Small biology labs share large PCR machines and queue for them. A researcher who runs one or two strips of tubes a day needs a personal thermal cycler: a bench instrument that takes 48 sample tubes through timed temperature steps, with a heated lid that keeps water from condensing under the caps.

It stands on a 600 mm deep bench and is set up and started at its own keypad and display, without a computer. It runs several times a day for years. It is wiped with 70% ethanol, and a spill on top must not reach live parts. Heating must stop even if the controller fails. IEC 61010-1 applies. Mains comes through an IEC 60320 C14 inlet, and data through USB-A and USB-B.

It is a middle-priced product. The maker is a small instrument builder who buys in most pieces and assembles by hand with ordinary drivers. Tool money stretches only to simple tools.

| Target | Value |
|---|---|
| Tubes | 0.2 ml, 17° cone, 6 x 8 at 9 mm pitch |
| Tube length under the cap | 16 to 22 mm, mixed from run to run |
| Press on the caps | 1 N a tube or more, all 48 loaded |
| Sample block | 10 to 95 °C in a 25 °C room |
| Block heating / cooling | 2 / 1 °C/s |
| Lid | 100 °C within 5 min |
| Lid opening | 80° or more, 25 N at most by hand |
| Size, closed | 360 deep, 205 wide, 225 high |
| Depth with lid open | within the 600 mm bench |
| Mass | 5 kg at most |
| Supply | 100 to 240 V, 450 W at most |
| Volume | 1,500 a year |

## Design

**What the targets ask for**

Holding 10 °C in a 25 °C room rules out plain heating with a fan; heat must be pumped both ways. The 6 mm spread of tube lengths shapes the lid, because the press must be right for each length while the hand force stays under 25 N. The width limit decides where the power supply and the air go.

| Choice | Taken | Alternative, and why it loses |
|---|---|---|
| Heat | four Peltier modules | resistance heater and fan: cannot go below room temperature |
| Lid | toggle lever, separate height wheel | front latch on the same springs: 46 N on short tubes becomes 46 + 6 x 6.4 = 84 N on long ones, and 84 x 80/136 = 49 N at the latch |
| Core clamp | bars outside the modules | screws between the modules: the gap is 1 mm, and each screw leaks heat from sink to block |
| Fan | in front of the fins | under the fins: it takes the 29 mm that inlet and fuses need, and the side bays hold the supply and the control board |

**Three lanes side by side**

A sheet-metal tunnel, 84 mm wide inside, runs down the middle. A 70 mm fan at its front blows through the fins and out at the rear. Seen from the rear, the 127 x 76 mm supply stands upright on the left wall, the control board on the right. Inlet and fuses sit in a steel box under the fins; its roof is the tunnel floor, 1.5 mm below the fin tips, so little air slips underneath. Foam strips close the lanes beside fan and fins.

**Squeezing the thermal core**

The block has a 63 x 82 mm flange and weighs about 120 g. Below it lie graphite, four 30 x 40 mm modules, graphite and the sink. Each module pair takes 24 V at 6 A, so 288 W in all: 288/(120 x 0.9) = 2.7 °C/s before losses, tubes and the modules' own mass.

Modules need even pressure. Two steel bars lie in gaps between the fins and push up under the module pairs. An M5 bolt at each end pulls both bars toward the retainer frame, whose lip holds the block's flange down. Disc springs set 630 N a bolt. Less the gaskets, about 1,200 N reaches the modules: 1,200/4,800 = 0.25 MPa. The discs are squeezed about 0.7 mm, so heat growth of a few hundredths changes the force little. An O-ring and two sponge gaskets keep condensate out.

**One lid for short and long tubes**

The thumbwheel turns a captive M8 x 1.25 left-hand screw, so clockwise lowers the carrier. The carrier moves 11 mm and pushes the platen through four springs of 1.6 N/mm. They press 46 N at first touch and 54 N one turn later, whatever the tube length. The platen can meet caps from 4 to 15 mm above the block; 16 and 22 mm tubes stand about 7 and 13 mm above it. If the wheel is left right down, the springs still give 10.3 mm, so the lid shuts on long tubes. They then push up to 112 N.

**A lever that locks past centre**

Knuckle and link form a toggle between hinge post and lid. Closed, the knee pin stands 1.0 mm past the line between its neighbours, so the push of the tubes holds the lever on its stop. Locked, knuckle and link rest on each other, so the push runs along the line from the lever pin to the link pin, 16.8 mm from the lid pin: 112 x 80/16.8 = 533 N. Opening the lever breaks the toggle first, then lifts the lid to 91°. The lever ends lying on two rubber bumpers behind the post.

**Heat and mains faults**

Two 130 °C thermal fuses in the block open a signal line to the control board. The circuit there that must cut the modules' drive without the processor isn't in the model yet. The lid heater has its own cut-out. Each mains pole is fused, and chassis and sink are earthed. A folded plastic sheet screens the supply's solder side and roofs supply and switch against spills. The base has only 1 mm slits under the supply.

**Pieces at 1,500 a year**

| Pieces | Material | Process, and what it asks |
|---|---|---|
| Housing, deck, base, lid shell, wheel | PC-ABS V0 | injection moulding: 2.5 to 3 mm walls, draft |
| Retainer frame, lid frame | PPS-GF40, for heat and steady load | injection moulding: ribs, pin and insert holes finished afterwards |
| Lever cover | PBT-GF30 V0 | injection moulding |
| Chassis, key plate | aluminium 5052-H32, 1.52 mm | laser, the chassis then bent: reliefs, holes clear of bends |
| Mains box, skirt | steel DC01, 1.21 mm, zinc | laser, bend |
| Clamp bars; carrier | S355; S235, 2.66 mm | laser |
| Well block, platen | aluminium 6061-T6 | milling: cutter room between wells |
| Heat sink | aluminium 6063-T6 | extrusion, milled seat: one section |
| Hinge post; knuckle, link | aluminium 7075-T6; 6061-T6 | extruded profile, milled: one side section each |
| Lead screw; nut | stainless 303; brass C360 | turning |
| Platen springs | spring steel | coiling |
| Cable grommet | silicone | compression moulding |
| Gaskets, duct foam, insulator, shield | foam, felt, PC V0 | die cutting |
| Keypad film | PC | forming, routing |
| Control, core and key boards | FR4 | etching, reflow soldering |

Aluminium chassis sheet weighs 4.1 kg/m²; 1.21 mm steel would weigh 9.5.

**Bought**

Modules, fan, 400 W supply, display, foil heater, sensors, thermal fuses, inlet, switch, dowel pins, disc springs and fasteners.

**Building it**

1. Build the lid on its hinge post, with toggle, platen, wheel and cover.
2. Stack sink, core board, modules, block, frame and skirt; fit the bars and tighten the bolts in turn. Add deck and lid.
3. Fit mains box, foam and fan to the chassis, lower in the core, then add shield, switch, supply and control board.
4. Slide the housing on from the front, and screw on the base.

The screws and loose nuts need only ordinary drivers, hex keys and spanners; clinched pieces and dowels need a press, which the maker must be asked about.

**Check against the brief**

| Target | Verdict |
|---|---|
| Tubes | met: 48 wells, 9 mm pitch, 17° cone |
| 16 to 22 mm tubes | reach met: caps at 7 to 13 mm, platen from 4 to 15; spring stress open |
| Press | to be tested: 54/48 = 1.1 N a tube on average, one turn past touch, before the lid's own give; a second turn adds 8 N in all |
| 10 to 95 °C | to be tested |
| 2 / 1 °C/s | to be tested; heating works out at 2.7 before losses |
| Lid 100 °C in 5 min | to be tested; 81 g x 0.9 x 80/48 W = 2 min before losses |
| Opening | 91°, met; hand force estimated at 13 N with 54 N on the caps, to be tested; at 112 N still to be worked out |
| Closed size | met: 326 x 184 x 201 mm, over the feet |
| Open on the bench | met: about 450 mm |
| Mass | met: 4 kg nominal |
| Supply | 288 + 48 + 4 = 340 W at 24 V, about 400 W from the mains at 85% efficiency; to be tested, with the supply's own cooling |
| IEC 61010-1, spills, heat cut-off | to be tested, the cut-off once its circuit is drawn |
| 70% ethanol | not shown; PC-ABS and keypad film to be tested for stress cracking |
| Daily runs for years | life of springs, modules, toggle and screw to be worked out and tested |
| No computer | keypad and display drawn; 17 of 18 keys lack their switches in the model |
| C14, USB-A, USB-B | met: all at the rear |
| Price and tool money at 1,500 a year | not costed; quotes needed before release, eight injection moulds among them |

**Weak spots, accepted or still open**

- The open lever reaches about 140 mm behind the rear face, so the unit cannot stand against a wall.
- A part load needs a tube in each corner well to keep the platen level. One strip thus needs extra tubes; the buyer has yet to agree.
- With the wheel right down and the springs pressed to their full 10.3 mm, the wire sees about 1,150 MPa, too much for daily use; 22 mm tubes come close, at 9 mm. This stays open: the springs need more coils and a longer free length. Until then the user should back the wheel off before closing.
- The full push is expected to lift the lid's front until its gasket barely touches. The gasket only stops draughts.

design.py (build123d, millimetres) builds the pieces and their assembly, and ends with product, the parts list, where each made piece names the folder of its shop programs. Its other words: bodies: what moves as one, the first standing still; joins: how the copies of a body hold; joints: a tree, each at 0 in the pose drawn; after: joints that move first; holds_by: the pair that keeps a setting, or hand, or load; loose: taken away before the rest moves; stops: copies that meet at the end of a range; loops: pins that close a linkage; followers: pushed along until they touch; springs: their two ends; order: each copy with the way it comes from, and how far; show: about six seconds of the product at work; bends: pressed aside as the other moves; yearly: how many are made in a year; spec: the ratings, loads, sizes and flows of such a product; harnesses: wires and cables with their ends, holds and runs, cut to length. Part 1 of 3:

FILE: design.py
"""Personal 48-well thermal cycler. x across, y from the rear edge to the keypad, z up from the bench."""
from functools import cache
from math import atan2, cos, degrees, dist, radians, sin, tan

from build123d import *


# Housing
WALL, THIN = 3, 2.5  # walls of the large and of the small mouldings
SIDE_DRAFT = 3
PLAN = [(88.2, -20), (90.3, 70), (86, 200), (69, 306)]  # the bulged side at the lower edge
NOSE_Y, NOSE_R = 310, 12
HEM_Z, CHIN_Z, SHOULDER_Z, TOP_Z = 40, 16, 106.5, 124
CHIN_Y = (242, 264)
RAMP_Y, STEP_IN = (163, 169), 9  # where the shoulders rise, and their width
BAY_X, BAY_Y = 62, 162.3  # opening for the thermal core
SIDE_SCREW_Y, SIDE_SCREW_Z, SIDE_SCREW_X = (36, 142), 47.5, (89.1, 88.3)
SIDE_SCREWS = [Location((m * x, y, SIDE_SCREW_Z), (0, m * 90, 90)) for m in (-1, 1) for x, y in zip(SIDE_SCREW_X, SIDE_SCREW_Y)]

# Keypad: x across and s down the slope
PANEL_Y, SLOPE = 200, 37
PANEL = Plane((0, PANEL_Y, TOP_Z), x_dir=(1, 0, 0), z_dir=(0, sin(radians(SLOPE)), cos(radians(SLOPE))))
OVERLAY = [(67.5, 4), (66, 64), (53, 123.5), (0, 126.5)]
FILM, ALU, STEEL, PCB = 0.3, 1.52, 1.21, 1.6
RECESS = FILM + ALU
KEY_PITCH, KEY_ROWS, KEY = 15.5, (64, 79, 94, 109), (12.2, 10.5)
RUN_KEY, SCREEN_KEY = (-26, KEY_ROWS[3]), (50, KEY_ROWS[0])
OVAL_KEYS = [(i * KEY_PITCH, s) for s in KEY_ROWS for i in (2, 1, 0)] + [SCREEN_KEY, RUN_KEY]
ARROW_KEYS, ARROW_D = [(-23, KEY_ROWS[0]), (-15.5, KEY_ROWS[1]), (-31, KEY_ROWS[1]), (-23, KEY_ROWS[2])], 11  # round pads under the printed arrows
EMBOSS, EMBOSS_DRAFT, KEY_STEM, KEY_TRAVEL = 0.45, 60, 4.3, 0.25  # height of the keys, and of the tact switches under them
LAMPS_AT, LAMP_D, LAMP_WINDOW = (-45, 63), 3, (12, 6)
LAMPS = [(LAMPS_AT[0] + x, LAMPS_AT[1]) for x in (3, -3)]
SCREEN_S, SCREEN = 33.5, (61, 33)
DISPLAY_POSTS = [(x, SCREEN_S + s) for x in (-37, 37) for s in (-19, 19)]
KEY_POSTS = [(-43, 79), (43, 79), (-43, 106), (43, 106), (-11.5, 101.5)]
PANEL_STUDS = [(-55, 25), (55, 25), (-55, 90), (55, 90)]
KEY_BOARD_W, DISPLAY_W = -FILM - 4, -FILM - 8  # their faces under the panel's surface
KEY_BOARD = [(56, 58), (56, 70), (47.5, 74), (47.5, 116)]

# Base
FLOOR_Z, LEDGE_Z, TUB_IN, TUB_Y, LEDGE_Y = 14, 39, 12, 255, 295
FOOT_X, FOOT_Z, FOOT_LIFT = 53, 8, 1
SOLE, ANKLE = [(89, -14.5), (92.5, 100), (89, 246.5)], [(74.5, 0), (75.5, 110), (66.5, 244.5)]  # the runners at the bench and at the tub
ARCH_Y, ARCH_Z = (49, 195), 12
VENT_Y, VENT_Z = [y + 12.8 * i for y in (36.5, 100.5) for i in range(4)], 27
BASE_REAR = Plane((0, 0, FLOOR_Z), z_dir=(0, 1, -0.01))
PADS = [(x, y) for y in (12, 228) for x in (-62, 62)]
BASE_SCREWS = [(x, y) for y in (16, 156) for x in (-31, 31)]

# Deck and retainer frame
DECK = [(67, 0.8), (69.8, 85), (66.5, 168)]
DECK_EDGE_Z, DECK_Z, NOTCH_Z = 128.5, 132, 127
HATCH_X, HATCH_Y, NOTCH_X = 46.3, (25, 151.5), 40.5
REAR_Y, RIM_X, RIM_Z = 1.5, 64.3, 107
SHELF_Z, DECK_LIFT = TOP_Z - WALL - 0.5, 0.3  # the housing slides in between the frame's shelf and the deck's rim
CABLE_SLOT, CABLE_Y, CABLE = (28, 3.2), 5.9, (25.4, 0.3)  # for the flat cable and its grommet
DECK_SCREWS = [(-33, 16.5), (33, 16.5)]
FRAME_SCREWS = [(-33, 156.5), (33, 156.5)]
DECK_BOSSES, BOSS_Z = [(-55.5, 140), (55.5, 140)], 121
BASIN, BASIN_Z = (76, 96), 109.5
RIB_T, RIBS = 2.4, [((0, 14), (0, 44.5), RIM_Z), ((0, 143.5), (0, 153), RIM_Z), ((0, 14), (40, 14), RIM_Z),  # ends and lower edge
                    ((16.8, 3.2), (16.8, 44.5), RIM_Z), ((25, 3.2), (25, 44.5), 103), ((40, 3.2), (40, 52), 103)]

# Thermal core
CORE_Y = 94
WELL_PITCH, COLUMNS, ROWS = 9, 6, 8
WELL_D, WELL_DEPTH, WELL_TAPER, WELL_BOSS = 5.6, 10, 17, 7  # for 0.2 ml tubes
WELL_FOOT = WELL_D - 2 * WELL_DEPTH * tan(radians(WELL_TAPER / 2))
BLOCK, BLOCK_R, BLOCK_Z, FLANGE_H, BLOCK_H, COLLAR_H = (63, 82), 5, 106, 5, 15, 2
SCALLOP_R, LIGHTEN_D, LIGHTEN_DEPTH = 2, 5, 9
GROOVE_Z, GROOVE_W, GROOVE_DEPTH, CORD = 2.3, 2, 0.9, 1.5
SENSOR_SLOT, SENSOR_X, SENSOR_Y = (1.6, 1.3), 14, 20.5
CUT_OUT_POCKET, CUT_OUT_X, CUT_OUT_SLOT, CUT_OUT_PITCH = (6, 4.6, 2.4), 25.5, 3.6, 2.5  # a thermal fuse across from each thermistor
MODULE, FOIL = (30, 40, 3.6), 0.2
MODULES = [(x, y) for y in (-20.5, 20.5) for x in (-15.5, 15.5)]
LEAD_X, LEAD_Y, LEAD_FOOT = 33.3, 14, 3  # where the leads meet the core board
PLATFORM, PLATFORM_Z = (62, 84), BLOCK_Z - MODULE[2] - 2 * FOIL
MODULE_SEAT, MODULE_LIP = 81.4, 1  # the modules lie between two lips of the platform
SINK, SINK_Z, HEAD_Z, ROOT_Z, FIN_Z = (81, 101), 96.6, 88, 77.5, 48
FINS, FIN_PITCH, FIN_T = 16, 4.5, 1.5
SINK_SENSOR, SINK_SENSOR_HOLE, SINK_SENSOR_PITCH, SINK_SENSOR_DRILL = (34, 0), (2.1, 5), 1.27, 0.65
SPONGE, SPONGE_FITTED = 2, 1.4
CORE_BOARD_Z = SINK_Z + SPONGE_FITTED
CORE_BOARD_X, CORE_BOARD_Y = 41.5, (20.5, 174)
BOLT_Y, BAR, BAR_END = 59, (2.66, 134, 14), 7  # the bars are deepest between their lands
DISC_T, DISC_H, DISC_PAIRS = 0.5, 0.57, 4  # nested pairs, set against each other: 630 N a bolt
BOLTS = [(0, CORE_Y - BOLT_Y), (0, CORE_Y + BOLT_Y)]

# Load: a 0.2 ml tube with a flat cap in each corner well, seated on its cone
TUBE_D, TUBE_L, TUBE_CONE, TUBE_WALL, TUBE_RIM, CAP_T, CAP_PLUG = 6, 21, 11, 0.25, (7, 1), 0.7, (4.5, 2.5)
TUBES = [(a * WELL_PITCH * (COLUMNS - 1) / 2, b * WELL_PITCH * (ROWS - 1) / 2) for b in (1, -1) for a in (-1, 1)]
TUBE_WEDGE, TUBE_LIFT = 0.03, 200  # pressed into its well by the platen; taken away, clear of the lever's swing
TUBE_Z = BLOCK_Z + BLOCK_H - TUBE_CONE + (TUBE_D - WELL_D) / 2 / tan(radians(WELL_TAPER / 2)) - TUBE_WEDGE
CAPS_Z = TUBE_Z + TUBE_L + CAP_T

# Chassis, skirt and mains box
TUNNEL_X, SKIRT_Z, WALL_Z, CHASSIS_Y, BULKHEAD_Y = 42, 86, 104, 2, 195
CHASSIS_Z, STOUT = FLOOR_Z + WALL, 5.4  # the thick-walled standoffs
FRAME_BOSSES = [(DECK_SCREWS, SKIRT_Z + 20), (FRAME_SCREWS, CORE_BOARD_Z + PCB)]  # the front two clamp the core board beside its plugs
CHASSIS_FACE = [(47, 17.5), (70.5, 17.5), (72.5, 42.3), (85.3, 42.3), (82.2, 102.3), (73.4, 103.3), (72, 120.3), (64.8, 120.3), (64.8, 106.7), (42.3, 106.7), (42.3, 87.6), (48.5, 87.6), (48.5, SKIRT_Z), (47, SKIRT_Z)]
BOX_Y, BOX_Z = (8, 140), 46.5
BOX_SCREWS, SKIRT_SCREWS = [(75, 37), (110, 37)], [(18, 93), (156, 93)]  # y and z
INLET, FUSES, SWITCH = (-14.4, 30.5), [(17.5, 29.5), (31.3, 29.5)], (-62, 92)  # x and z
INLET_PINS = [(-7, 2), (7, 2), (0, -2)]
USB_A_Z, USB_B_Z, SPARE_HOLE = 70, 53, (69, 113.5)
GROMMET, EARTH = (45, 32), (24, 60)  # y and z
BOND, BOND_Y = (-25, 80), CORE_Y - SINK[1] / 2  # the screw that earths the heat sink
FAN, FAN_T, FAN_BORE, FAN_PITCH, FAN_Z = 70, 25, 67, 61.5, 60
DUCT_T, DUCT = 8, [(120, BOX_Z), (BOX_Y[1], BOX_Z), (BOX_Y[1], 19), (191.5, 19), (194.5, 22), (194.5, 58), (188, 58), (188, SKIRT_Z), (120, SKIRT_Z)]  # y and z
SUPPLY, SUPPLY_AT, SUPPLY_PITCH = (127, 76.2), (-50, 121.5, 65), (115.6, 64.8)  # 5 x 3 inch open frame
SUPPLY_POSTS = [(SUPPLY_AT[1] + a * SUPPLY_PITCH[0] / 2, SUPPLY_AT[2] + b * SUPPLY_PITCH[1] / 2) for a in (-1, 1) for b in (-1, 1)]
SHIELD, SHIELD_T, SHIELD_GAP, SHIELD_HOLE, SHIELD_NOTCH = (131, 82), 0.5, 4, STOUT - 0.05, 8  # insulating sheet, pushed onto the supply's standoffs
EAVES, EAVES_FALL, EAVES_REAR = 32, 8, 117  # its roof over the supply and the mains switch
CONTROL, CONTROL_AT = (210, 58), (70 + PCB, 4, 102)
CONTROL_POSTS = [(y, z) for y in (25, 117) for z in (49, 86)] + [(184, 49), (200, 97.5)]

# Inside the bought mains switch; depths are from the rocker's axle
AXLE_Z, THROW, ROCKER_STEM, STEM_BORE, SWITCH_FLOOR = 1, 20, (4.4, 7, 8.4), 3, 12.3
BLADE, BLADE_TILT, BLADE_FACE, FULCRUM = (15, 4.8, 0.6), 8, 0.8, 10.6  # the blade's face stands over the centre of its fulcrum
SWITCH_TAB, TAB_PITCH = (0.8, 4.8), 7
PLUNGER_D, PLUNGER_R, PLUNGER_GIVE = 2.9, 1, 0.6
PLUNGER_REACH = (FULCRUM * cos(radians(BLADE_TILT)) - BLADE_FACE - PLUNGER_R) / cos(radians(THROW / 2 + BLADE_TILT))  # to the centre of its nose
CLICK_D, CLICK_WIRE, CLICK_FREE, CLICK_L, CLICK_RATE = 2.8, 0.4, 7.2, 5.4, 3.1  # the plunger's spring

# Nets at the plugs, from pin 1
SUPPLY_PINS, POWER_PINS = ("+24V", "+24V", "GND", "GND"), ("FRONT+", "REAR-", "HEAT+", "HEAT-", "REAR+", "FRONT-")
SENSOR_PINS, PANEL_PINS = ("T_FRONT", "T_REAR", "T_SINK", "T_LID", "AGND", "CUT_OUT"), ("+3V3", "GND", "SCL", "SDA", "KEY_INT")
TAIL_PINS, FAN_PINS = 10 * ["HEAT+"] + 2 * ["AGND"] + 2 * ["T_LID"] + 10 * ["HEAT-"], ("FAN+", "FAN-")

# Hinge: y and z of the four pins; the link's pin lies under the lever cover
LID_PIN, LEVER_PIN, KNEE_PIN, LINK_PIN = (14, 144), (5.5, 158.5), (19.5, 164.5), (37, 174.5)
PIN, PIN_TIGHT, PIN_FREE, EYE_R, BARREL_R = 5, 4.98, 5.03, 4.6, 6.5
HINGE_X, GAP_X, KNUCKLE_X, EAR_X, EAR_T = 27.7, 17.1, 16.5, 28, 4.4
PRESS_LAND = 6  # a long pin is tight only at the far end of its bore
LINK_L, LINK_ANGLE = dist(KNEE_PIN, LINK_PIN), degrees(atan2(LINK_PIN[1] - KNEE_PIN[1], LINK_PIN[0] - KNEE_PIN[0]))
LINK_SLOT, LINK_SLOT_R = 12, 3.5
POST_LEAN, POST_FOOT_Y, POST_FRONT, POST_FACET, POST_SEAT_Z = 6, 5, LID_PIN[0] + BARREL_R, 3.5, 147.5
POST_NECK, POST_NECK_R = [(17, 149.6), (11.8, 151.5), (9.9, 159)], 7
POST_SCREWS, POST_BORES = [(-16.8, LID_PIN[0]), (16.8, LID_PIN[0])], (4.5, 7.5)
BUMPER_X, BUMPER_Z = 20.5, 133
LEVER_OPEN, LID_OPEN = 195, 91.4
TONGUE_Z, TONGUE_T, COVER_SCREWS = LINK_PIN[1] + EYE_R, 4, [(-10, 48.5), (10, 48.5)]

# Lid
LID_X, LID_Y, LID_Z, ROOF_Z = 45.5, (25.5, 150), 127, 166
LID_FOAM = 5
LID_TOP = [(20, 182.8), (78, 182.5), (155, 157)]
CHEEK_X, CHEEK_T, CHEEK_TIP = 36.2, 2.9, (13.5, 137)
SHELL_SCREWS = [(-26, 111), (26, 111)]
LEVER_PLAN = [(30.5, 10), (39, 80), (26.5, 154), (0, 156)]
CROWN, CROWN_R, DOME_R = (72, 200.5), 175, 68
LEVER_HEEL, HEEL_LEAN = (11.5, 173), 21
LEVER_HEM = [(0, 173), (20, 173), (21.5, 177.5), (27, 178), (30, 182.5), (96, 183), (126, 180.7), (160, 170)]
WINDOW = [(25.5, 104.5), (24, 122), (18, 144)]
WHEEL_D, WHEEL_Z, WHEEL_H, HUB_Z, NOTCHES = 41, 181, 7.5, 172, 20
END_PLAY = 0.4  # of the lead screw
WHEEL_HUB, WHEEL_BORE = HUB_Z + END_PLAY - WHEEL_Z, (6, 12)
PLATEN, PLATEN_PAD, PLATEN_R, PAD_H, PLATEN_T, PLATEN_Z = (73, 84), (60, 76), 4, 0.5, 5, CAPS_Z
HEATER_T = 0.4
SPRINGS, GUIDES = [(x, y) for y in (-26, 26) for x in (-19, 19)], [(-30, 0), (30, 0)]  # from the block's middle
PLATEN_SHOULDER, GUIDE_SHOULDER = 20, 16  # of the shoulder screws
LEAD = 1.25  # pitch of the left-hand M8 screw
SQUEEZE = LEAD  # of the springs: the wheel stands one turn past the touch of the caps
CARRIER_T, CARRIER_TOP = 2.66, PLATEN_Z + PLATEN_T + PLATEN_SHOULDER - SQUEEZE
SPRING_D, SPRING_WIRE, SPRING_COILS, SPRING_FREE, SPRING_L = 11.5, 0.9, 3.5, 24.5, PLATEN_SHOULDER - CARRIER_T - SQUEEZE
GIVE = 10.3  # the springs take tall tubes with domed caps, 135.3 high, with the wheel right down
NUT_D, NUT_SPIGOT, NUT_FLANGE, NUT_TAIL = 12, 12.06, (15, 1.5), (11.6, PLATEN_SHOULDER - GIVE)  # d and length; the spigot is knurled
COLLAR_Z, COLLAR_SINK = ROOF_Z - 2, 1.5  # the screw's collar lies in a raised seat of the roof
SCREW_THREAD, SCREW_RELIEF, SCREW_COLLAR, SCREW_JOURNAL, SCREW_TIP = (8, -19.5), (6.2, -4), (14, -1.5), (7.9, HUB_Z + END_PLAY - COLLAR_Z), (6.06, 19.9)  # d and z; the tip is knurled
RISE, DROP = COLLAR_Z + SCREW_COLLAR[1] - NUT_FLANGE[1] - CARRIER_TOP, CARRIER_TOP + GUIDE_SHOULDER - ROOF_Z  # travel of the carrier

LOW = (Align.CENTER, Align.CENTER, Align.MIN)
HIGH = (Align.CENTER, Align.CENTER, Align.MAX)
CUT, KEEP = Mode.SUBTRACT, Mode.INTERSECT


def level(z):
    return Plane.XY.offset(z)


def rear(place, y):
    """On a rear face at x and z, with its own z pointing out of the product."""
    return Location((place[0], y, place[1]), (90, 0, 0))


def both_sides(half):
    return [*half, *[(-x, y) for x, y in reversed(half)]]


def raised(face, z0, z1, taper=0):
    """The face drawn from z0 to z1; it narrows on the way by the taper."""
    with BuildPart() as body:
        extrude(Pos(0, 0, z0) * face, abs(z1 - z0), dir=(0, 0, z1 - z0))
    sides = lambda solid: [f for f in solid.faces() if f.bounding_box().size.Z > 0.01]
    neutral = Plane((0, 0, z0), z_dir=(0, 0, z1 - z0))
    return Part([s.draft(sides(s), neutral, taper) for s in body.solids()]) if taper else body.part


def slab(half_x, ys, z0, z1, r=0, taper=0, x=0):
    with BuildSketch() as face:
        with Locations((x, sum(ys) / 2)):
            RectangleRounded(2 * half_x, ys[1] - ys[0], r) if r else Rectangle(2 * half_x, ys[1] - ys[0])
    return raised(face.sketch, z0, z1, taper)


def core_slab(size, grow, z0, z1, r, taper=0):
    """A slab about the middle of the block."""
    return slab(size[0] / 2 + grow, (CORE_Y - size[1] / 2 - grow, CORE_Y + size[1] / 2 + grow), z0, z1, r + grow, taper)


def posts(places, d, z0, z1, taper=0):
    with BuildSketch() as face:
        with Locations(*places):
            Circle(d / 2)
    return raised(face.sketch, z0, z1, taper)


def across(profile, half_x=120, x=0):
    """A side profile (points or a face, in y and z) drawn across the product."""
    with BuildPart() as body:
        with BuildSketch(Plane.YZ.offset(x)):
            outline(profile) if isinstance(profile, list) else add(profile)
        extrude(amount=half_x, both=True)
    return body.part


def outline(points, mode=Mode.ADD):
    turn = sum(a[0] * b[1] - a[1] * b[0] for a, b in zip(points, points[1:] + points[:1]))
    return Polygon(*(points if turn > 0 else points[::-1]), align=None, mode=mode)


def near(shapes, *points):
    """Of these corners or edges, the nearest to each point."""
    return [min(shapes, key=lambda s: s.distance_to(p)) for p in points]


def inset_by(face, inset):
    """The outline moved inward, in true lines and arcs."""
    edges = face.face().outer_wire().offset_2d(-inset, Kind.INTERSECTION).edges() if inset else face.edges()
    with BuildSketch() as smaller:
        with BuildLine():
            for e in edges:
                Line(e @ 0, e @ 1) if e.geom_type == GeomType.LINE else ThreePointArc(e @ 0, e @ 0.5, e @ 1)
        make_face()
    return smaller.sketch


def bowed(side, front, r, rear_r=0):
    """A plan with a straight rear, arcs through the side's three points, and a front that bows to y = front."""
    with BuildSketch() as face:
        with BuildLine():
            mirror(ThreePointArc(*side), Plane.YZ)
            Line(side[0], (-side[0][0], side[0][1]))
            ends = side[2], (-side[2][0], side[2][1])
            Line(*ends) if front == side[2][1] else ThreePointArc(ends[0], (0, front), ends[1])
        make_face()
        fillet(face.vertices().group_by(Axis.Y)[-1], r)
        if rear_r:
            fillet(face.vertices().group_by(Axis.Y)[0], rear_r)
    return face.sketch


def folded(plane, points, t, r, a, b):
    """Sheet bent along the points of its outside, which turn left, from a to b across the plane."""
    outside = [Vector(p) for p in points]
    normals = [(q - p).normalized().rotate(Axis.Z, 90) * t for p, q in zip(outside, outside[1:])]
    inside = [p + (m + n) / (1 + m.dot(n) / t ** 2) for p, m, n in zip(outside, [Vector(), *normals], [*normals, Vector()])]
    with BuildPart() as sheet:
        with BuildSketch(plane.offset(a)) as side:
            Polygon(*outside, *inside[::-1], align=None)
            fillet(near(side.vertices(), *inside[1:-1]), r)
            fillet(near(side.vertices(), *outside[1:-1]), r + t)
        extrude(amount=b - a)
    return sheet.part
# ---------------------------------------------------------------- mouldings

@cache
def plan(inset=0):
    with BuildSketch() as face:
        with BuildLine():
            side = ThreePointArc(*PLAN[:3])
            nose = TangentArc(PLAN[2], PLAN[3], tangent=side % 1)
            mirror([side, nose], Plane.YZ)
            ThreePointArc(PLAN[3], (0, NOSE_Y), (-PLAN[3][0], PLAN[3][1]))
            Line(PLAN[0], (-PLAN[0][0], PLAN[0][1]))
        make_face()
        fillet(face.vertices().group_by(Axis.Y)[-1], NOSE_R + WALL)
    return inset_by(face.sketch, inset)


def plan_to(y, inset):
    with BuildSketch() as face:
        add(plan(inset))
        Rectangle(300, 2 * y, mode=KEEP)
    return face.sketch


@cache
def housing_body(inset):
    top, shoulder = TOP_Z - inset, SHOULDER_Z - inset
    brow, fall = PANEL_Y - inset * tan(radians(SLOPE / 2)), tan(radians(SLOPE))
    ramp = [(RAMP_Y[0] + 0.7 * inset, shoulder), (RAMP_Y[1] + 0.7 * inset, top)]
    flare = (HEM_Z - 10) * tan(radians(SIDE_DRAFT))
    with BuildSketch() as side:
        outline([(-30, 0), (-30, shoulder), *ramp, (brow, top), (brow + 130, top - 130 * fall), (brow + 130, 0)])
        for corner, r in zip((*ramp, (brow, top)), (8 + inset, 7 - inset, 10 - inset)):
            fillet(near(side.vertices(), corner), r)
    with BuildPart() as ridge:
        for z in (HEM_Z, top):
            with BuildSketch(level(z)):
                add(plan_to(RAMP_Y[1] + 18, inset + STEP_IN + (z - HEM_Z) * tan(radians(SIDE_DRAFT))))
        loft()
        fillet([e for e in ridge.edges().group_by(Axis.Z)[-1] if abs(e.center().X) > 1], 4 - inset)
    with BuildPart() as body:
        add(raised(plan(inset - flare), 10, 130, SIDE_DRAFT))
        add(across(side.sketch), mode=KEEP)
        fillet([e for e in body.edges() if e.bounding_box().min.Z > 20 and e.center().Y > -8 and abs((e @ 0).X + (e @ 1).X) > 1 or e.center().Y > 300 and e.center().Z > 30 and e.length > 60], 5 - inset)
        add(ridge.part)
        split(bisect_by=Plane((0, 0, HEM_Z), z_dir=(0, 1, -0.01)))
    return body.part


def under_hem(lift=0):
    return across([(-60, -20), (-60, HEM_Z + lift), (CHIN_Y[0], HEM_Z + lift), (CHIN_Y[1], CHIN_Z + lift), (370, CHIN_Z + lift), (370, -20)], 160)


@cache
def overlay_outline(inset=0):
    return inset_by(bowed(OVERLAY[:3], OVERLAY[3][1], 4), inset)


def upright(face, w, height):
    """A face of the panel, w over its surface (negative is under it), drawn straight up so that the mould opens."""
    with BuildPart() as body:
        extrude(PANEL.offset(w) * face, height, dir=(0, 0, 1))
    return body.part


def housing_moulding():
    with BuildSketch() as hatch:
        outline(both_sides([(44, 6), (44, 52), (58, 53), (58, 75), (49.5, 79), (49.5, 121)]))
    with BuildPart() as housing:
        add(housing_body(0))
        add(housing_body(WALL), mode=CUT)
        add(under_hem(), mode=CUT)
        add(slab(BAY_X, (-20, BAY_Y), 110, 130), mode=CUT)
        add(upright(Pos(0, 2.5) * overlay_outline(-2), -RECESS - THIN, 2.5))  # ledge for the key plate
        add(upright(Pos(0, 1.3) * overlay_outline(-0.4), -RECESS, 10), mode=CUT)
        add(upright(Pos(0, 2) * hatch.sketch, -RECESS - THIN - 0.5, 10), mode=CUT)
    return housing.part


def make_housing():
    with BuildPart() as housing:
        add(housing_moulding())
        with Locations(PANEL.offset(-RECESS)):
            with Locations(*PANEL_STUDS):
                Hole(1.8, 4)
        with Locations(*[place * Pos(0, 0, 1) for place in SIDE_SCREWS]):
            CounterSinkHole(1.7, 4, 5, 90)
    return housing.part


@cache
def tub(inset):
    with BuildPart() as body:
        add(raised(plan_to(TUB_Y + 10, TUB_IN + inset), LEDGE_Z + WALL + 1, FLOOR_Z + inset, SIDE_DRAFT))
        split(bisect_by=Plane((0, TUB_Y - inset, FLOOR_Z), z_dir=(0, -1, 0.05)))
        split(bisect_by=BASE_REAR)
    return body.part


def between_runners(inset=0):
    return slab(FOOT_X + inset, (-60, 280), 0, FLOOR_Z + 1, taper=-1 if inset else 1)


@cache
def runners(inset):
    """The two splayed runners, before the arch parts them into feet."""
    with BuildPart() as body:
        for side, r, z, shrink in ((SOLE, 5, FOOT_LIFT, 0), (SOLE, 5, FOOT_Z - inset * 0.8, 0.3), (ANKLE, 3.5 + inset, FLOOR_Z + 0.5 - inset / 5, inset)):
            with BuildSketch(level(z)):
                add(inset_by(bowed(side, side[2][1] + 3, r, r), inset + shrink))
        loft(ruled=True)
        add(between_runners(inset), mode=CUT)
    return body.part


def arch():
    with BuildSketch() as side:
        with BuildLine():
            ends = (ARCH_Y[0] + 11, FOOT_Z - 1), (ARCH_Y[1] - 11, FOOT_Z - 1)
            ThreePointArc(ends[0], (sum(ARCH_Y) / 2, ARCH_Z), ends[1])
            Polyline(ends[1], (ARCH_Y[1] + 11, 1 - FOOT_Z), (ARCH_Y[0] - 11, 1 - FOOT_Z), ends[0])
        make_face()
    return across(side.sketch, SOLE[1][0] + 0.5)


def supply_vents():  # slits of 1 mm, which pass neither a pin nor burning drops
    xs = [-45.5 - 2.7 * i for i in range(3)] + [-FOOT_X - THIN - 1.5 - 2.7 * i for i in range(5)]  # on each side of the runner's wall
    return [slab(0.5, (y, y + 19), FLOOR_Z, CHASSIS_Z, x=x) for x in xs for y in (19, 41, 63)]


def base_moulding():
    with BuildPart() as base:
        add(raised(plan(WALL + 0.4), LEDGE_Z, LEDGE_Z + WALL, SIDE_DRAFT))  # ledge inside the housing's hem
        add(slab(100, (-1, LEDGE_Y), 0, 60), mode=KEEP)
        split(bisect_by=BASE_REAR)
        add(tub(0))
        add(slab(100, (-20, 320), LEDGE_Z + WALL, 60), mode=CUT)
        add(runners(0))
        add(runners(THIN), mode=CUT)
        add(arch(), mode=CUT)
        add(tub(WALL), mode=CUT)
        add(slab(40, (-5, BOX_Y[0] - 2), FLOOR_Z - 1, CHASSIS_Z + 1), mode=CUT)
        for y, x in zip(SIDE_SCREW_Y, SIDE_SCREW_X):  # lugs for the side screws
            for side in (-1, 1):
                add(slab(2.1, (y - 6, y + 6), LEDGE_Z + WALL, SIDE_SCREW_Z + 5, taper=1, x=side * (x - 5)))
        with Locations(*[(x, y, VENT_Z) for x in (-77, 77) for y in VENT_Y]):
            Box(12, 10.8, 3.5, mode=CUT)
        with Locations((0, 225, FLOOR_Z)):  # air inlet
            with GridLocations(9, 0, 11, 1):
                Box(6, 44, 10, mode=CUT)
        add(supply_vents(), mode=CUT)
        add(posts(BASE_SCREWS, 18, FLOOR_Z, FLOOR_Z - 3, 3))
        add(posts(BASE_SCREWS, 14, FLOOR_Z - 3, FLOOR_Z, 3), mode=CUT)
        add(posts(BASE_SCREWS, 3.6, FLOOR_Z, CHASSIS_Z), mode=CUT)
        add(posts(PADS, 9, FLOOR_Z, 3, 1))
        add(posts(PADS, 5, 3, FLOOR_Z, 0.5), mode=CUT)
    return base.part


def make_base():
    with BuildPart() as base:
        add(base_moulding())
        with Locations(*SIDE_SCREWS):
            Hole(2, 9)
    return base.part


def deck_body(inset):
    edge = [(x - inset, y - inset * (y > 100) - 9 * bool(inset) * (y < 9)) for x, y in DECK]
    crown = [(x - 12, y - 10 * (y > 100)) for x, y in edge]
    with BuildPart() as body:
        for points, r, z in ((edge, 10, TOP_Z), ([(x - 0.3, y - 0.3 * (y > 100)) for x, y in edge], 10, DECK_EDGE_Z - inset), (crown, 6, DECK_Z - inset)):
            with BuildSketch(level(z)):
                add(bowed([(points[0][0], -5), *points[1:]], points[2][1], r - inset))
        loft(ruled=True)
        split(bisect_by=Plane((0, DECK[0][1] + inset, TOP_Z), z_dir=(0, 1, -0.03)))
    return body.part


def deck_relief():
    """Room for the housing under the deck's rim; the deck itself stands on the frame."""
    return slab(120, (-60, 240), TOP_Z, TOP_Z + DECK_LIFT) - slab(BAY_X - 0.3, (-60, BAY_Y - 0.3), TOP_Z, TOP_Z + DECK_LIFT)


def make_deck():
    with BuildPart() as hollow:
        add(deck_body(THIN))
        add(slab(HATCH_X + THIN, (-9, HATCH_Y[1] + THIN), TOP_Z, DECK_Z, 3, -1), mode=CUT)
    with BuildPart() as deck:
        add(deck_body(0))
        add(hollow.part, mode=CUT)
        add(deck_relief(), mode=CUT)
        add(slab(HATCH_X + 0.15, (HATCH_Y[0] - 0.15, HATCH_Y[1] + 0.15), DECK_Z, TOP_Z, 2, 1), mode=CUT)
        add(slab(NOTCH_X, (-5, 30), NOTCH_Z, DECK_Z + 1, taper=-3), mode=CUT)
        add(slab(HINGE_X + 0.5, (-5, 30), TOP_Z, DECK_Z), mode=CUT)
        for side in (-1, 1):  # coring beside the notch
            add(slab(3.5, (DECK[0][1] + THIN, HATCH_Y[0] - THIN), TOP_Z, DECK_Z - THIN, taper=1, x=side * (NOTCH_X + THIN + 3.5)), mode=CUT)
        add(posts(DECK_BOSSES, 6, BOSS_Z, DECK_Z - 2, -0.5))
        add(posts(DECK_BOSSES, 2.4, BOSS_Z, DECK_Z - THIN, 0.5), mode=CUT)
        with Locations(*[(x, y, NOTCH_Z) for x, y in DECK_SCREWS]):
            CounterSinkHole(1.7, 3.4, 4, 90)
    return deck.part


def plug_way():
    return slab(28, (BAY_Y - 1, BAY_Y + 5), RIM_Z, RIM_Z + 7, taper=3)


def rib(a, b, z):
    """Under the retainer frame: it takes the moment of the lid from the hinge to the basin."""
    a, b = Vector(a), Vector(b)
    with BuildSketch() as face:
        with Locations((a + b) / 2):
            Rectangle((b - a).length, RIB_T, degrees(atan2((b - a).Y, (b - a).X)))
    return raised(face.sketch, TOP_Z - 1, z, 0.5)


def retainer_moulding():
    lip_z, seal_z = BLOCK_Z + FLANGE_H, CORE_BOARD_Z + PCB + SPONGE_FITTED
    with BuildPart() as frame:
        add(slab(RIM_X, (REAR_Y, BAY_Y + 2.3), RIM_Z, SHELF_Z, taper=0.5))
        add(slab(BAY_X - 0.3, (REAR_Y + 0.15, BAY_Y - 0.3), SHELF_Z, TOP_Z))
        add(slab(RIM_X - THIN, (REAR_Y + THIN, BAY_Y - 0.2), RIM_Z, SHELF_Z - THIN, taper=0.5), mode=CUT)
        add(slab(BAY_X - 0.3 - THIN, (REAR_Y + THIN + 0.15, BAY_Y - 0.3 - THIN), SHELF_Z - THIN, TOP_Z - THIN), mode=CUT)
        add(plug_way(), mode=CUT)
        for a, b, z in RIBS:
            add([rib(a, b, z), rib((-a[0], a[1]), (-b[0], b[1]), z)])
        add(core_slab(BASIN, THIN, seal_z, TOP_Z - 1, 8, -2))
        add(core_slab(BASIN, 0, seal_z, BASIN_Z - THIN, 8, 1), mode=CUT)
        add(core_slab(BASIN, 0.2, BASIN_Z, TOP_Z + 1, 8, -2), mode=CUT)
        add(core_slab(BLOCK, 0.3 + THIN, BASIN_Z, lip_z + THIN, BLOCK_R, 3))
        add(core_slab(BLOCK, 0.3, BASIN_Z - THIN, lip_z, BLOCK_R, 0.5), mode=CUT)
        add(core_slab(BLOCK, 0.8, BASIN_Z - THIN, BASIN_Z - THIN + 1.2, BLOCK_R, 25), mode=CUT)  # lead-in for the O-ring
        add(core_slab(BLOCK, -4, lip_z, lip_z + THIN, BLOCK_R + 3), mode=CUT)
        add(posts(BOLTS, 11, TOP_Z - 1, RIM_Z, 0.5))
        add(posts(BOLTS, 5.6, RIM_Z, TOP_Z - THIN, 0.5), mode=CUT)
        add(posts(POST_SCREWS, 9.5, TOP_Z - 1, RIM_Z, 0.5))
        add(posts(POST_SCREWS, 4.6, RIM_Z, TOP_Z, 0.5), mode=CUT)
        for places, z in FRAME_BOSSES:
            add(posts(places, 8, TOP_Z - 1, z, 0.5))
            add(posts(places, 3.5, z, TOP_Z, -0.5), mode=CUT)
        with Locations(*[(x, y, TOP_Z) for x, y in FRAME_SCREWS]):
            CounterSinkHole(1.7, 3.4, 2, 90)
        add(posts(DECK_BOSSES, 10, TOP_Z - 1, BOSS_Z - 2, 1))
        add(posts(DECK_BOSSES, 6.3, BOSS_Z, TOP_Z, -1), mode=CUT)
        add(posts(DECK_BOSSES, 3.3, BOSS_Z - 2, BOSS_Z), mode=CUT)
        add(Pos(0, CABLE_Y, TOP_Z - THIN) * card(*CABLE_SLOT, 1, THIN), mode=CUT)
        add(slab(HINGE_X - 0.7, (POST_FRONT + 0.05, POST_FRONT + 2), TOP_Z, TOP_Z + 1.5))  # fence that sets the hinge post square
        add(slab(GAP_X - 1, (REAR_Y + 0.5, REAR_Y + THIN), TOP_Z, TOP_Z + 2))
    return frame.part


def make_retainer_frame():
    with BuildPart() as frame:
        add(retainer_moulding())
        with Locations(*[Pos(*place, RIM_Z) * Rot(180, 0, 0) for place in BOLTS]):
            Hole(3, 9.5)
    return frame.part


def lid_frame_body(inset):
    k = inset * tan(radians(22.5))
    with BuildPart() as body:
        add(slab(LID_X - THIN - 0.3 - inset, (LID_Y[0] + THIN + 0.3 + inset, LID_Y[1] - THIN - 0.8 - inset), LID_Z, ROOF_Z - inset, 3.5 - inset, 1))
        add(across([(20 + inset, 100), (20 + inset, 125 - k), (40 + inset, 145 - k), (40.5 + inset, ROOF_Z - inset), (126 - k, ROOF_Z - inset), (156 - k, 148 - inset), (156, 100)]), mode=KEEP)
    return body.part


def plates(x, t):
    """An upright plate on each side of the hinge, x from the middle."""
    return [slab(t / 2, (-10, 70), LID_Z - 1, 190, taper=0.5, x=side * (x + t / 2)) for side in (-1, 1)]


def cable_window():  # for the flat cable
    return slab(14.5, (32.5, 45), 130, 149, 1, 1)


def lid_frame_moulding():
    middle, guides = [(0, CORE_Y)], [(x, CORE_Y + y) for x, y in GUIDES]
    with BuildSketch() as ear:
        for place in (LID_PIN, LINK_PIN):
            with Locations(place):
                Circle(BARREL_R)
        outline([(31, 131), (58, ROOF_Z - 1), (40, 150)])
        make_hull()
    with BuildPart() as frame:
        add(plates(EAR_X, EAR_T))
        add(across(ear.sketch), mode=KEEP)
        add(lid_frame_body(0))
        add(lid_frame_body(THIN), mode=CUT)
        add(slab(25.5, (CORE_Y - 1, CORE_Y + 1), ROOF_Z, HUB_Z - 0.5, taper=1))  # ribs and bosses on the roof
        add(slab(1, (56, CORE_Y + 10), ROOF_Z, HUB_Z - 0.5, taper=1))
        add(posts(middle, 13.5, ROOF_Z, HUB_Z, 1))
        add(posts(middle, 22, ROOF_Z, ROOF_Z + COLLAR_SINK, 1))
        add(posts(middle, 17, ROOF_Z - THIN, ROOF_Z - THIN + COLLAR_SINK, 1), mode=CUT)
        add(posts(middle, 8.1, ROOF_Z - THIN, HUB_Z, -0.5), mode=CUT)
        add(posts([(x, CORE_Y + y) for x, y in SPRINGS], 8.5, ROOF_Z - THIN, ROOF_Z), mode=CUT)  # for the platen screws' heads
        add(posts(guides, 4.6, ROOF_Z - THIN, ROOF_Z), mode=CUT)
        add(posts(SHELL_SCREWS, 3.3, ROOF_Z - THIN, ROOF_Z), mode=CUT)
        add(posts(COVER_SCREWS, 7, ROOF_Z - THIN, ROOF_Z), mode=CUT)  # for the screwdriver
        add(cable_window(), mode=CUT)
    return frame.part


def make_lid_frame():
    with BuildPart() as frame:
        add(lid_frame_moulding())
        with Locations(*[Plane.YZ * Pos(*place) for place in (LID_PIN, LINK_PIN)]):
            Cylinder(PIN_FREE / 2, 2 * (EAR_X + EAR_T), mode=CUT)
    return frame.part


@cache
def lever_plan(inset):
    return inset_by(bowed(LEVER_PLAN[:3], LEVER_PLAN[3][1], 9), inset)


def lid_shell_body(inset):
    with BuildSketch() as side:
        with BuildLine():
            top = ThreePointArc(*[(y, z - inset) for y, z in LID_TOP])
            Polyline(top @ 1, ((top @ 1).X, 100), ((top @ 0).X, 100), top @ 0)
        make_face()
    with BuildPart() as body:
        add(slab(LID_X - inset, (LID_Y[0] + inset, LID_Y[1] - inset), LID_Z, 195, 3.5 - inset, 1))
        add(across(side.sketch), mode=KEEP)
        if not inset:
            fillet([e for e in body.edges() if e.bounding_box().min.Z > 150], 2)
    return body.part


def make_lid_shell():
    with BuildSketch() as cheek:
        outline([(LID_Y[0] + 2, 180), CHEEK_TIP, (LID_Y[0] + 2, LID_Z + 0.5)])
        with Locations(CHEEK_TIP):
            Circle(5)
        make_hull()
    with BuildPart() as shell:
        add(plates(CHEEK_X, CHEEK_T))
        add(across(cheek.sketch), mode=KEEP)
        add(lid_shell_body(0))
        add(lid_shell_body(THIN), mode=CUT)
        add(raised(lever_plan(-0.8), 176, 195, -1) & slab(50, (0, 88), 170, 200), mode=CUT)
        add(slab(EAR_X + EAR_T + 0.5, (0, 40), LID_Z, 195, taper=-0.5), mode=CUT)
        add(slab(34, (80, 101), 170, 195, 6, -1), mode=CUT)
        add(posts(SHELL_SCREWS, 6.2, ROOF_Z, 185, -1) & lid_shell_body(1))
        add(posts(SHELL_SCREWS, 2.4, ROOF_Z, ROOF_Z + 7.6, 0.5), mode=CUT)
    return shell.part


@cache
def lever_body(inset):
    y, z = CROWN
    with BuildPart() as dome:
        with BuildSketch(Plane.XZ.offset(-y)):
            with BuildLine():
                r = DOME_R - inset
                arc = CenterArc((0, z - DOME_R), r, 45, 90)
                Polyline(arc @ 1, ((arc @ 1).X, z - 70), ((arc @ 0).X, z - 70), arc @ 0)
            make_face()
        revolve(axis=Axis((0, y, z - CROWN_R), (1, 0, 0)), revolution_arc=90)
    with BuildPart() as body:
        add(raised(lever_plan(inset - 0.3), 165, 205, 1.5))
        add(dome.part.rotate(Axis((0, y, z - CROWN_R), (1, 0, 0)), -45), mode=KEEP)
        split(bisect_by=Plane((0, *LEVER_HEEL), z_dir=(0, cos(radians(HEEL_LEAN)), -sin(radians(HEEL_LEAN)))).offset(inset))
        fillet(near(body.edges(), *[(side * (LEVER_PLAN[0][0] - inset), LEVER_HEEL[0] + inset, LEVER_HEEL[1]) for side in (-1, 1)]), 4 - inset)
        if not inset:
            fillet([e for e in body.edges() if e.bounding_box().min.Z > 166], 2.4)
    return body.part


def under_lever(lift=0):
    with BuildSketch() as side:
        with BuildLine():
            hem = [(y, z + lift) for y, z in LEVER_HEM]
            Polyline(hem[-1], (220, hem[-1][1]), (220, 100), (-60, 100), (-60, hem[0][1]), *hem[1:-2])
            ThreePointArc(*hem[-3:])
        make_face()
    return across(side.sketch)


def window(grow=0):
    with BuildSketch() as face:
        add(bowed(WINDOW, WINDOW[2][1], 3))
        fillet(face.vertices().group_by(Axis.Y)[0], 4)
    return raised(inset_by(face.sketch, 0.5 - grow), 165, 205, -1.5)


def wheel_mouth():
    return slab(WHEEL_D / 2 + 1, (90, WINDOW[0][1] + 2), 160, WHEEL_Z + WHEEL_H + 2.5, taper=3)


def make_lever_cover():
    with BuildPart() as hollow:
        add(lever_body(THIN))
        add(window(THIN), mode=CUT)
        add(wheel_mouth())
        add(posts(COVER_SCREWS, 6.2, TONGUE_Z + TONGUE_T, 205, -1), mode=CUT)
        for y in (28, 60):  # ribs that bear on the knuckle's tongue
            add(slab(KNUCKLE_X, (y - 0.7, y + 0.7), TONGUE_Z + TONGUE_T, 205, taper=-0.5), mode=CUT)
    with BuildPart() as cover:
        add(lever_body(0))
        add(hollow.part, mode=CUT)
        add(window(), mode=CUT)
        add(under_lever(), mode=CUT)
        add(posts(COVER_SCREWS, 2.4, TONGUE_Z + TONGUE_T, TONGUE_Z + TONGUE_T + 11, 0.5), mode=CUT)
    return cover.part


def make_thumbwheel():
    r, hub = WHEEL_D / 2, WHEEL_HUB
    with BuildPart() as wheel:
        with BuildSketch(Plane.XZ) as half:
            outline([(0, WHEEL_H), (r - 0.4, WHEEL_H), (r, 0), (r - 3.6, 0), (r - 4, WHEEL_H - THIN), (5.6, WHEEL_H - THIN), (5.4, hub), (WHEEL_BORE[0] / 2, hub), (WHEEL_BORE[0] / 2, hub + WHEEL_BORE[1]), (0, hub + WHEEL_BORE[1])])
            fillet(near(half.vertices(), (r, WHEEL_H)), 3.5)
        revolve(axis=Axis.Z)
        add(posts([(p.position.X, p.position.Y) for p in PolarLocations(r + 0.3, NOTCHES, 180 / NOTCHES)], 3.4, 0, WHEEL_H, -4), mode=CUT)
    return wheel.part


def make_cable_grommet():  # the slot squeezes it shut on the flat cable
    with BuildPart() as grommet:
        with BuildSketch():
            RectangleRounded(CABLE_SLOT[0] + 0.2, CABLE_SLOT[1] + 0.5, 1.1)
            Rectangle(*CABLE, mode=CUT)
        extrude(amount=THIN + 2)
    return grommet.part


# ---------------------------------------------------------------- sheet metal

def wall_holes(side, places, d):
    """Holes through the tunnel's wall on one side; the places are y and z."""
    with BuildPart() as holes:
        with Locations(*[Plane.YZ.offset(side * TUNNEL_X) * Pos(*place) for place in places]):
            Cylinder(d / 2, 6)
    return holes.part


def make_chassis():
    x, front = TUNNEL_X + ALU, BULKHEAD_Y + ALU
    with BuildPart() as chassis:
        add(folded(Plane.XZ, [(-x, WALL_Z), (-x, CHASSIS_Z), (x, CHASSIS_Z), (x, WALL_Z)], ALU, ALU, -190, -11))
        add(folded(Plane.XY, [(TUNNEL_X, 9), (TUNNEL_X, CHASSIS_Y), (48, CHASSIS_Y)], ALU, 5 - ALU, 17.5, SKIRT_Z))
        add(slab(ALU / 2, (9, 11), 21, SKIRT_Z, x=x - ALU / 2))
        with BuildSketch(Plane.XZ.offset(-CHASSIS_Y)):
            outline(CHASSIS_FACE)
            with Locations(SPARE_HOLE):
                Circle(1.5, mode=CUT)
        extrude(amount=-ALU)
        mirror(about=Plane.YZ)
        add(slab(ALU / 2, (190, CONTROL_POSTS[-1][0] + 6), 91, WALL_Z, x=x - ALU / 2))  # ear behind the control board's plugs
        add(folded(Plane.YZ, [(188, CHASSIS_Z), (front, CHASSIS_Z), (front, FAN_Z + 38)], ALU, ALU, -38, 38))  # fan bulkhead
        with BuildSketch(Plane.XZ.offset(-CHASSIS_Y)):
            with Locations(SWITCH):
                Rectangle(19.2, 13)
            with Locations((CONTROL_AT[0] - PCB - 3.6, USB_A_Z)):
                Rectangle(8, 15.5)
            with Locations((CONTROL_AT[0] - PCB - 5.5, USB_B_Z)):
                Rectangle(11.8, 12.8)
        extrude(amount=-ALU, mode=CUT)
        with BuildSketch(Plane.XZ.offset(-BULKHEAD_Y)):
            with Locations((0, FAN_Z)):
                Circle(FAN_BORE / 2)
                with GridLocations(FAN_PITCH, FAN_PITCH, 2, 2):
                    Circle(2.6)
        extrude(amount=-ALU, mode=CUT)
        add(slab(34, (26, 100), CHASSIS_Z, CHASSIS_Z + ALU, 5), mode=CUT)  # to wire the inlet
        add(posts(BASE_SCREWS, 4.2, CHASSIS_Z, CHASSIS_Z + ALU), mode=CUT)
        for side, places, d in ((-1, BOX_SCREWS + SKIRT_SCREWS, 3.6), (1, BOX_SCREWS + SKIRT_SCREWS, 3.6), (-1, SUPPLY_POSTS, STOUT), (1, CONTROL_POSTS, 4.2), (-1, [GROMMET], 12), (-1, [EARTH], 4)):
            add(wall_holes(side, places, d), mode=CUT)
    return chassis.part


def side_tabs(z, reach, ys, screws):
    """Two tabs that lie inside the tunnel's walls, and the reliefs beside them."""
    x = TUNNEL_X - 0.1
    points = [(-x, z + reach), (-x, z), (x, z), (x, z + reach)]
    with BuildPart() as tabs:
        add(folded(Plane.XZ, points if reach > 0 else points[::-1], STEEL, STEEL, -ys[1], -ys[0]))
        for side in (-1, 1):
            add(wall_holes(side, screws, 4.2), mode=CUT)
    with BuildPart() as reliefs:
        for side in (-1, 1):
            add(slab(4, (ys[0] - 1.5, ys[1] + 1.5), z - 2, z + 2, x=side * TUNNEL_X))
    return tabs.part, reliefs.part

def make_mains_box():
    tabs, reliefs = side_tabs(BOX_Z, -16, (BOX_SCREWS[0][0] - 10, BOX_SCREWS[1][0] + 10), BOX_SCREWS)
    with BuildPart() as box:
        add(folded(Plane.YZ, [(BOX_Y[1], 20.5), (BOX_Y[1], BOX_Z), (BOX_Y[0], BOX_Z), (BOX_Y[0], CHASSIS_Z + 0.3)], STEEL, STEEL, 0.4 - TUNNEL_X, TUNNEL_X - 0.4))
        add(reliefs, mode=CUT)
        add(tabs)
        with BuildSketch(Plane.XZ.offset(-BOX_Y[0])):
            with Locations(INLET):
                RectangleRounded(27.5, 20, 2)  # IEC 60320 C14
                with GridLocations(40, 0, 2, 1):
                    Circle(1.7)
            with Locations(*FUSES):
                Circle(5.1)
        extrude(amount=-STEEL, mode=CUT)
        with BuildSketch(Plane.XZ.offset(-BOX_Y[0])):
            with Locations(*[(x, z - 5) for x, z in FUSES]):
                Rectangle(6, 1)  # the flat that keeps a holder from turning
        extrude(amount=-STEEL)
    return box.part


def make_skirt():
    fan = BULKHEAD_Y - FAN_T - 0.3  # the front flange shuts the duct against the fan
    with BuildPart() as skirt:
        add(folded(Plane.YZ, [(REAR_Y, RIM_Z - 0.2), (REAR_Y, SKIRT_Z), (fan, SKIRT_Z), (fan, FAN_Z + FAN / 2)], STEEL, STEEL, 0.4 - TUNNEL_X, TUNNEL_X - 0.4))
        for y, z in SKIRT_SCREWS:
            tabs, reliefs = side_tabs(SKIRT_Z, 11.8, (y - 7, y + 7), [(y, z)])
            add(reliefs, mode=CUT)
            add(tabs)
        add(core_slab((FINS * FIN_PITCH - 2, SINK[1] + 1), 0, SKIRT_Z, SKIRT_Z + STEEL, 0.5), mode=CUT)
        top = SKIRT_Z + STEEL
        add(slab(7.5, (BOND_Y - 4, BOND_Y), SKIRT_Z, top, x=BOND[0]), mode=CUT)
        add(folded(Plane.YZ, [(BOND_Y, BOND[1] - 4.5), (BOND_Y, top), (BOND_Y - 5, top)], STEEL, STEEL, BOND[0] - 6, BOND[0] + 6))
        with BuildSketch(Plane.XZ.offset(-BOND_Y)):
            with Locations(BOND):
                SlotOverall(4.6, 3.4, 90)  # the heat sink finds its own height
        extrude(amount=STEEL, mode=CUT)
        add(slab(23, (7.5, 29.5), SKIRT_Z, SKIRT_Z + STEEL, 5), mode=CUT)  # to the post's nuts and the flat cable's socket
        for places, d in ((BOLTS, 7), (DECK_SCREWS + FRAME_SCREWS, STOUT)):
            add(posts(places, d, SKIRT_Z, SKIRT_Z + STEEL), mode=CUT)
    return skirt.part


def keys(grow=0):
    with BuildSketch() as face:
        with Locations(*OVAL_KEYS):
            SlotOverall(KEY[0] + 2 * grow, KEY[1] + 2 * grow)
        with Locations(*ARROW_KEYS):
            Circle(ARROW_D / 2 + grow)
    return face.sketch


def make_key_plate():
    with BuildPart() as plate:
        with BuildSketch():
            add(overlay_outline(1.5))
            add(keys(0.25), mode=CUT)
            with Locations((0, SCREEN_S)):
                Rectangle(SCREEN[0] + 5.4, SCREEN[1] + 5.4, mode=CUT)
            with Locations(LAMPS_AT):
                Rectangle(LAMP_WINDOW[0] + 0.4, LAMP_WINDOW[1] + 0.4, mode=CUT)
            for places, d in ((PANEL_STUDS, 3), (KEY_POSTS + DISPLAY_POSTS, 4.2)):
                with Locations(*places):
                    Circle(d / 2, mode=CUT)
        extrude(amount=ALU)
    return plate.part


def make_clamp_bar():
    half, high, lug = BAR[1] / 2, BAR[2], SINK[1] / 2 + 0.3
    with BuildPart() as bar:
        with BuildSketch():
            outline(both_sides([(27, 0), (lug + 0.5, high - BAR_END), (half, high - BAR_END), (half, high + 3), (lug, high + 3), (lug, high - 0.6), (30, high - 0.6), (27, high), (14, high), (11, high - 0.6)]))  # a land under each pair of modules
        extrude(amount=BAR[0])
    return bar.part


def make_carrier():
    with BuildPart() as carrier:
        with BuildSketch():
            RectangleRounded(70, 64, 5)
            for places, d in ((SPRINGS, 4.6), (GUIDES, 3), ([(0, 0)], NUT_D), ([(x, y - CORE_Y) for x, y in SHELL_SCREWS], 7.5)):
                with Locations(*places):
                    Circle(d / 2, mode=CUT)
        extrude(amount=CARRIER_T)
    return carrier.part


# ---------------------------------------------------------------- machined pieces

def wells():
    return GridLocations(WELL_PITCH, WELL_PITCH, COLUMNS, ROWS)


def block_wall():
    """The scalloped outline round the wells."""
    with BuildSketch() as face:
        with wells():
            Circle(WELL_BOSS / 2)
        Rectangle(WELL_PITCH * (COLUMNS - 1), WELL_PITCH * (ROWS - 1))
        out = ((WELL_BOSS / 2 + SCALLOP_R) ** 2 - (WELL_PITCH / 2) ** 2) ** 0.5
        reach = 2 * out * WELL_BOSS / (WELL_BOSS + 2 * SCALLOP_R)
        x, y = WELL_PITCH * (COLUMNS - 1), WELL_PITCH * (ROWS - 1)
        Rectangle(x + reach, y + reach)
        with GridLocations(x + 2 * out, WELL_PITCH, 2, ROWS - 1):
            Circle(SCALLOP_R, mode=CUT)
        with GridLocations(WELL_PITCH, y + 2 * out, COLUMNS - 1, 2):
            Circle(SCALLOP_R, mode=CUT)
    return face.sketch


def make_well_block():
    with BuildPart() as block:
        with BuildSketch():
            RectangleRounded(*BLOCK, BLOCK_R)
        extrude(amount=FLANGE_H)
        with BuildSketch(level(GROOVE_Z)):
            RectangleRounded(BLOCK[0] + 2, BLOCK[1] + 2, BLOCK_R)
            RectangleRounded(BLOCK[0] - 2 * GROOVE_DEPTH, BLOCK[1] - 2 * GROOVE_DEPTH, BLOCK_R - GROOVE_DEPTH, mode=CUT)
        extrude(amount=GROOVE_W, mode=CUT)
        add(raised(block_wall(), FLANGE_H, BLOCK_H - COLLAR_H))
        with Locations((0, 0, BLOCK_H)):
            with wells():
                Cylinder(WELL_BOSS / 2, COLLAR_H, align=HIGH)
                Cone(WELL_FOOT / 2, WELL_D / 2, WELL_DEPTH, align=HIGH, mode=CUT)  # tube 0.2 hole
            with GridLocations(WELL_PITCH, WELL_PITCH, COLUMNS - 1, ROWS - 1):
                Cylinder(LIGHTEN_D / 2, LIGHTEN_DEPTH, align=HIGH, mode=CUT)
        with BuildSketch():
            for side in (-1, 1):
                SlotCenterPoint((side * BLOCK[0] / 2, side * SENSOR_Y), (side * SENSOR_X, side * SENSOR_Y), SENSOR_SLOT[0])
                with Locations((-side * BLOCK[0] / 2, side * SENSOR_Y)):
                    Rectangle(BLOCK[0] - 2 * CUT_OUT_X, CUT_OUT_SLOT)
        extrude(amount=SENSOR_SLOT[1], mode=CUT)
        with BuildSketch():
            with Locations((-CUT_OUT_X, SENSOR_Y), (CUT_OUT_X, -SENSOR_Y)):
                RectangleRounded(*CUT_OUT_POCKET[:2], 1)
        extrude(amount=CUT_OUT_POCKET[2], mode=CUT)
    return block.part


def sink_section():
    fins = [((FINS - 1) / 2 - i) * FIN_PITCH for i in range(FINS // 2)]
    comb = [(x + a * FIN_T / 2, z) for x in reversed(fins) for a, z in ((-1, ROOT_Z), (-1, FIN_Z), (1, FIN_Z), (1, ROOT_Z))]
    return both_sides([*comb[:-1], (comb[-1][0], HEAD_Z), (SINK[0] / 2, HEAD_Z), (SINK[0] / 2, SINK_Z), (PLATFORM[0] / 2, SINK_Z), (PLATFORM[0] / 2, PLATFORM_Z + MODULE_LIP)])


def make_heat_sink():
    with BuildPart() as sink:
        with BuildSketch(Plane.XZ):
            outline(sink_section())
        extrude(amount=SINK[1] / 2, both=True)
        for side in (-1, 1):
            with Locations((0, side * (PLATFORM[1] / 2 + 10), SINK_Z)):
                Box(SINK[0], 20, 10, align=LOW, mode=CUT)
        with Locations((0, 0, PLATFORM_Z)):
            Box(SINK[0], MODULE_SEAT, MODULE_LIP, align=LOW, mode=CUT)
        with Locations((*SINK_SENSOR, SINK_Z)):
            Hole(SINK_SENSOR_HOLE[0] / 2, SINK_SENSOR_HOLE[1])
        with Locations(rear(BOND, -SINK[1] / 2)):
            Hole(1.5, 9.5)
            Hole(1.25, 11)
    return sink.part


def pin_bore(place):
    """A pin slides in from the right and is pressed only over the last land."""
    with BuildPart() as bore:
        with Locations(Plane.YZ.offset(HINGE_X) * Pos(*place)):
            Cylinder(PIN_TIGHT / 2, 2 * HINGE_X, align=HIGH)
            Cylinder(PIN_FREE / 2, 2 * HINGE_X - PRESS_LAND, align=HIGH)
    return bore.part


def post_section():
    lean = tan(radians(POST_LEAN))
    with BuildSketch() as face:
        outline([(POST_FOOT_Y, TOP_Z), (POST_FRONT, TOP_Z), (POST_FRONT, LID_PIN[1]), *POST_NECK, (LEVER_PIN[0] - 2, LEVER_PIN[1] - 3), (POST_FOOT_Y + 24 * lean, TOP_Z + 24)])
        fillet(near(face.vertices(), POST_NECK[1]), POST_NECK_R)
        with Locations(LID_PIN):
            Circle(BARREL_R)
        with Locations(LEVER_PIN):
            Circle(EYE_R)
    return face.sketch


def make_hinge_post():
    y, z = LID_PIN[0] - BARREL_R, LID_PIN[1] + BARREL_R
    with BuildPart() as post:
        add(across(post_section(), HINGE_X))
        add(across([(-5, 120), (y, 120), (y, z - POST_FACET), (y + POST_FACET, z), (25, z), (25, 170), (-5, 170)], GAP_X), mode=CUT)
        add(posts(POST_SCREWS, POST_BORES[1], POST_SEAT_Z, z + 15), mode=CUT)
        add(posts(POST_SCREWS, POST_BORES[0], TOP_Z, z), mode=CUT)
        with Locations(Plane.YZ * Pos(*LID_PIN)):
            Hole(PIN_TIGHT / 2)
        add(pin_bore(LEVER_PIN), mode=CUT)
    return post.part
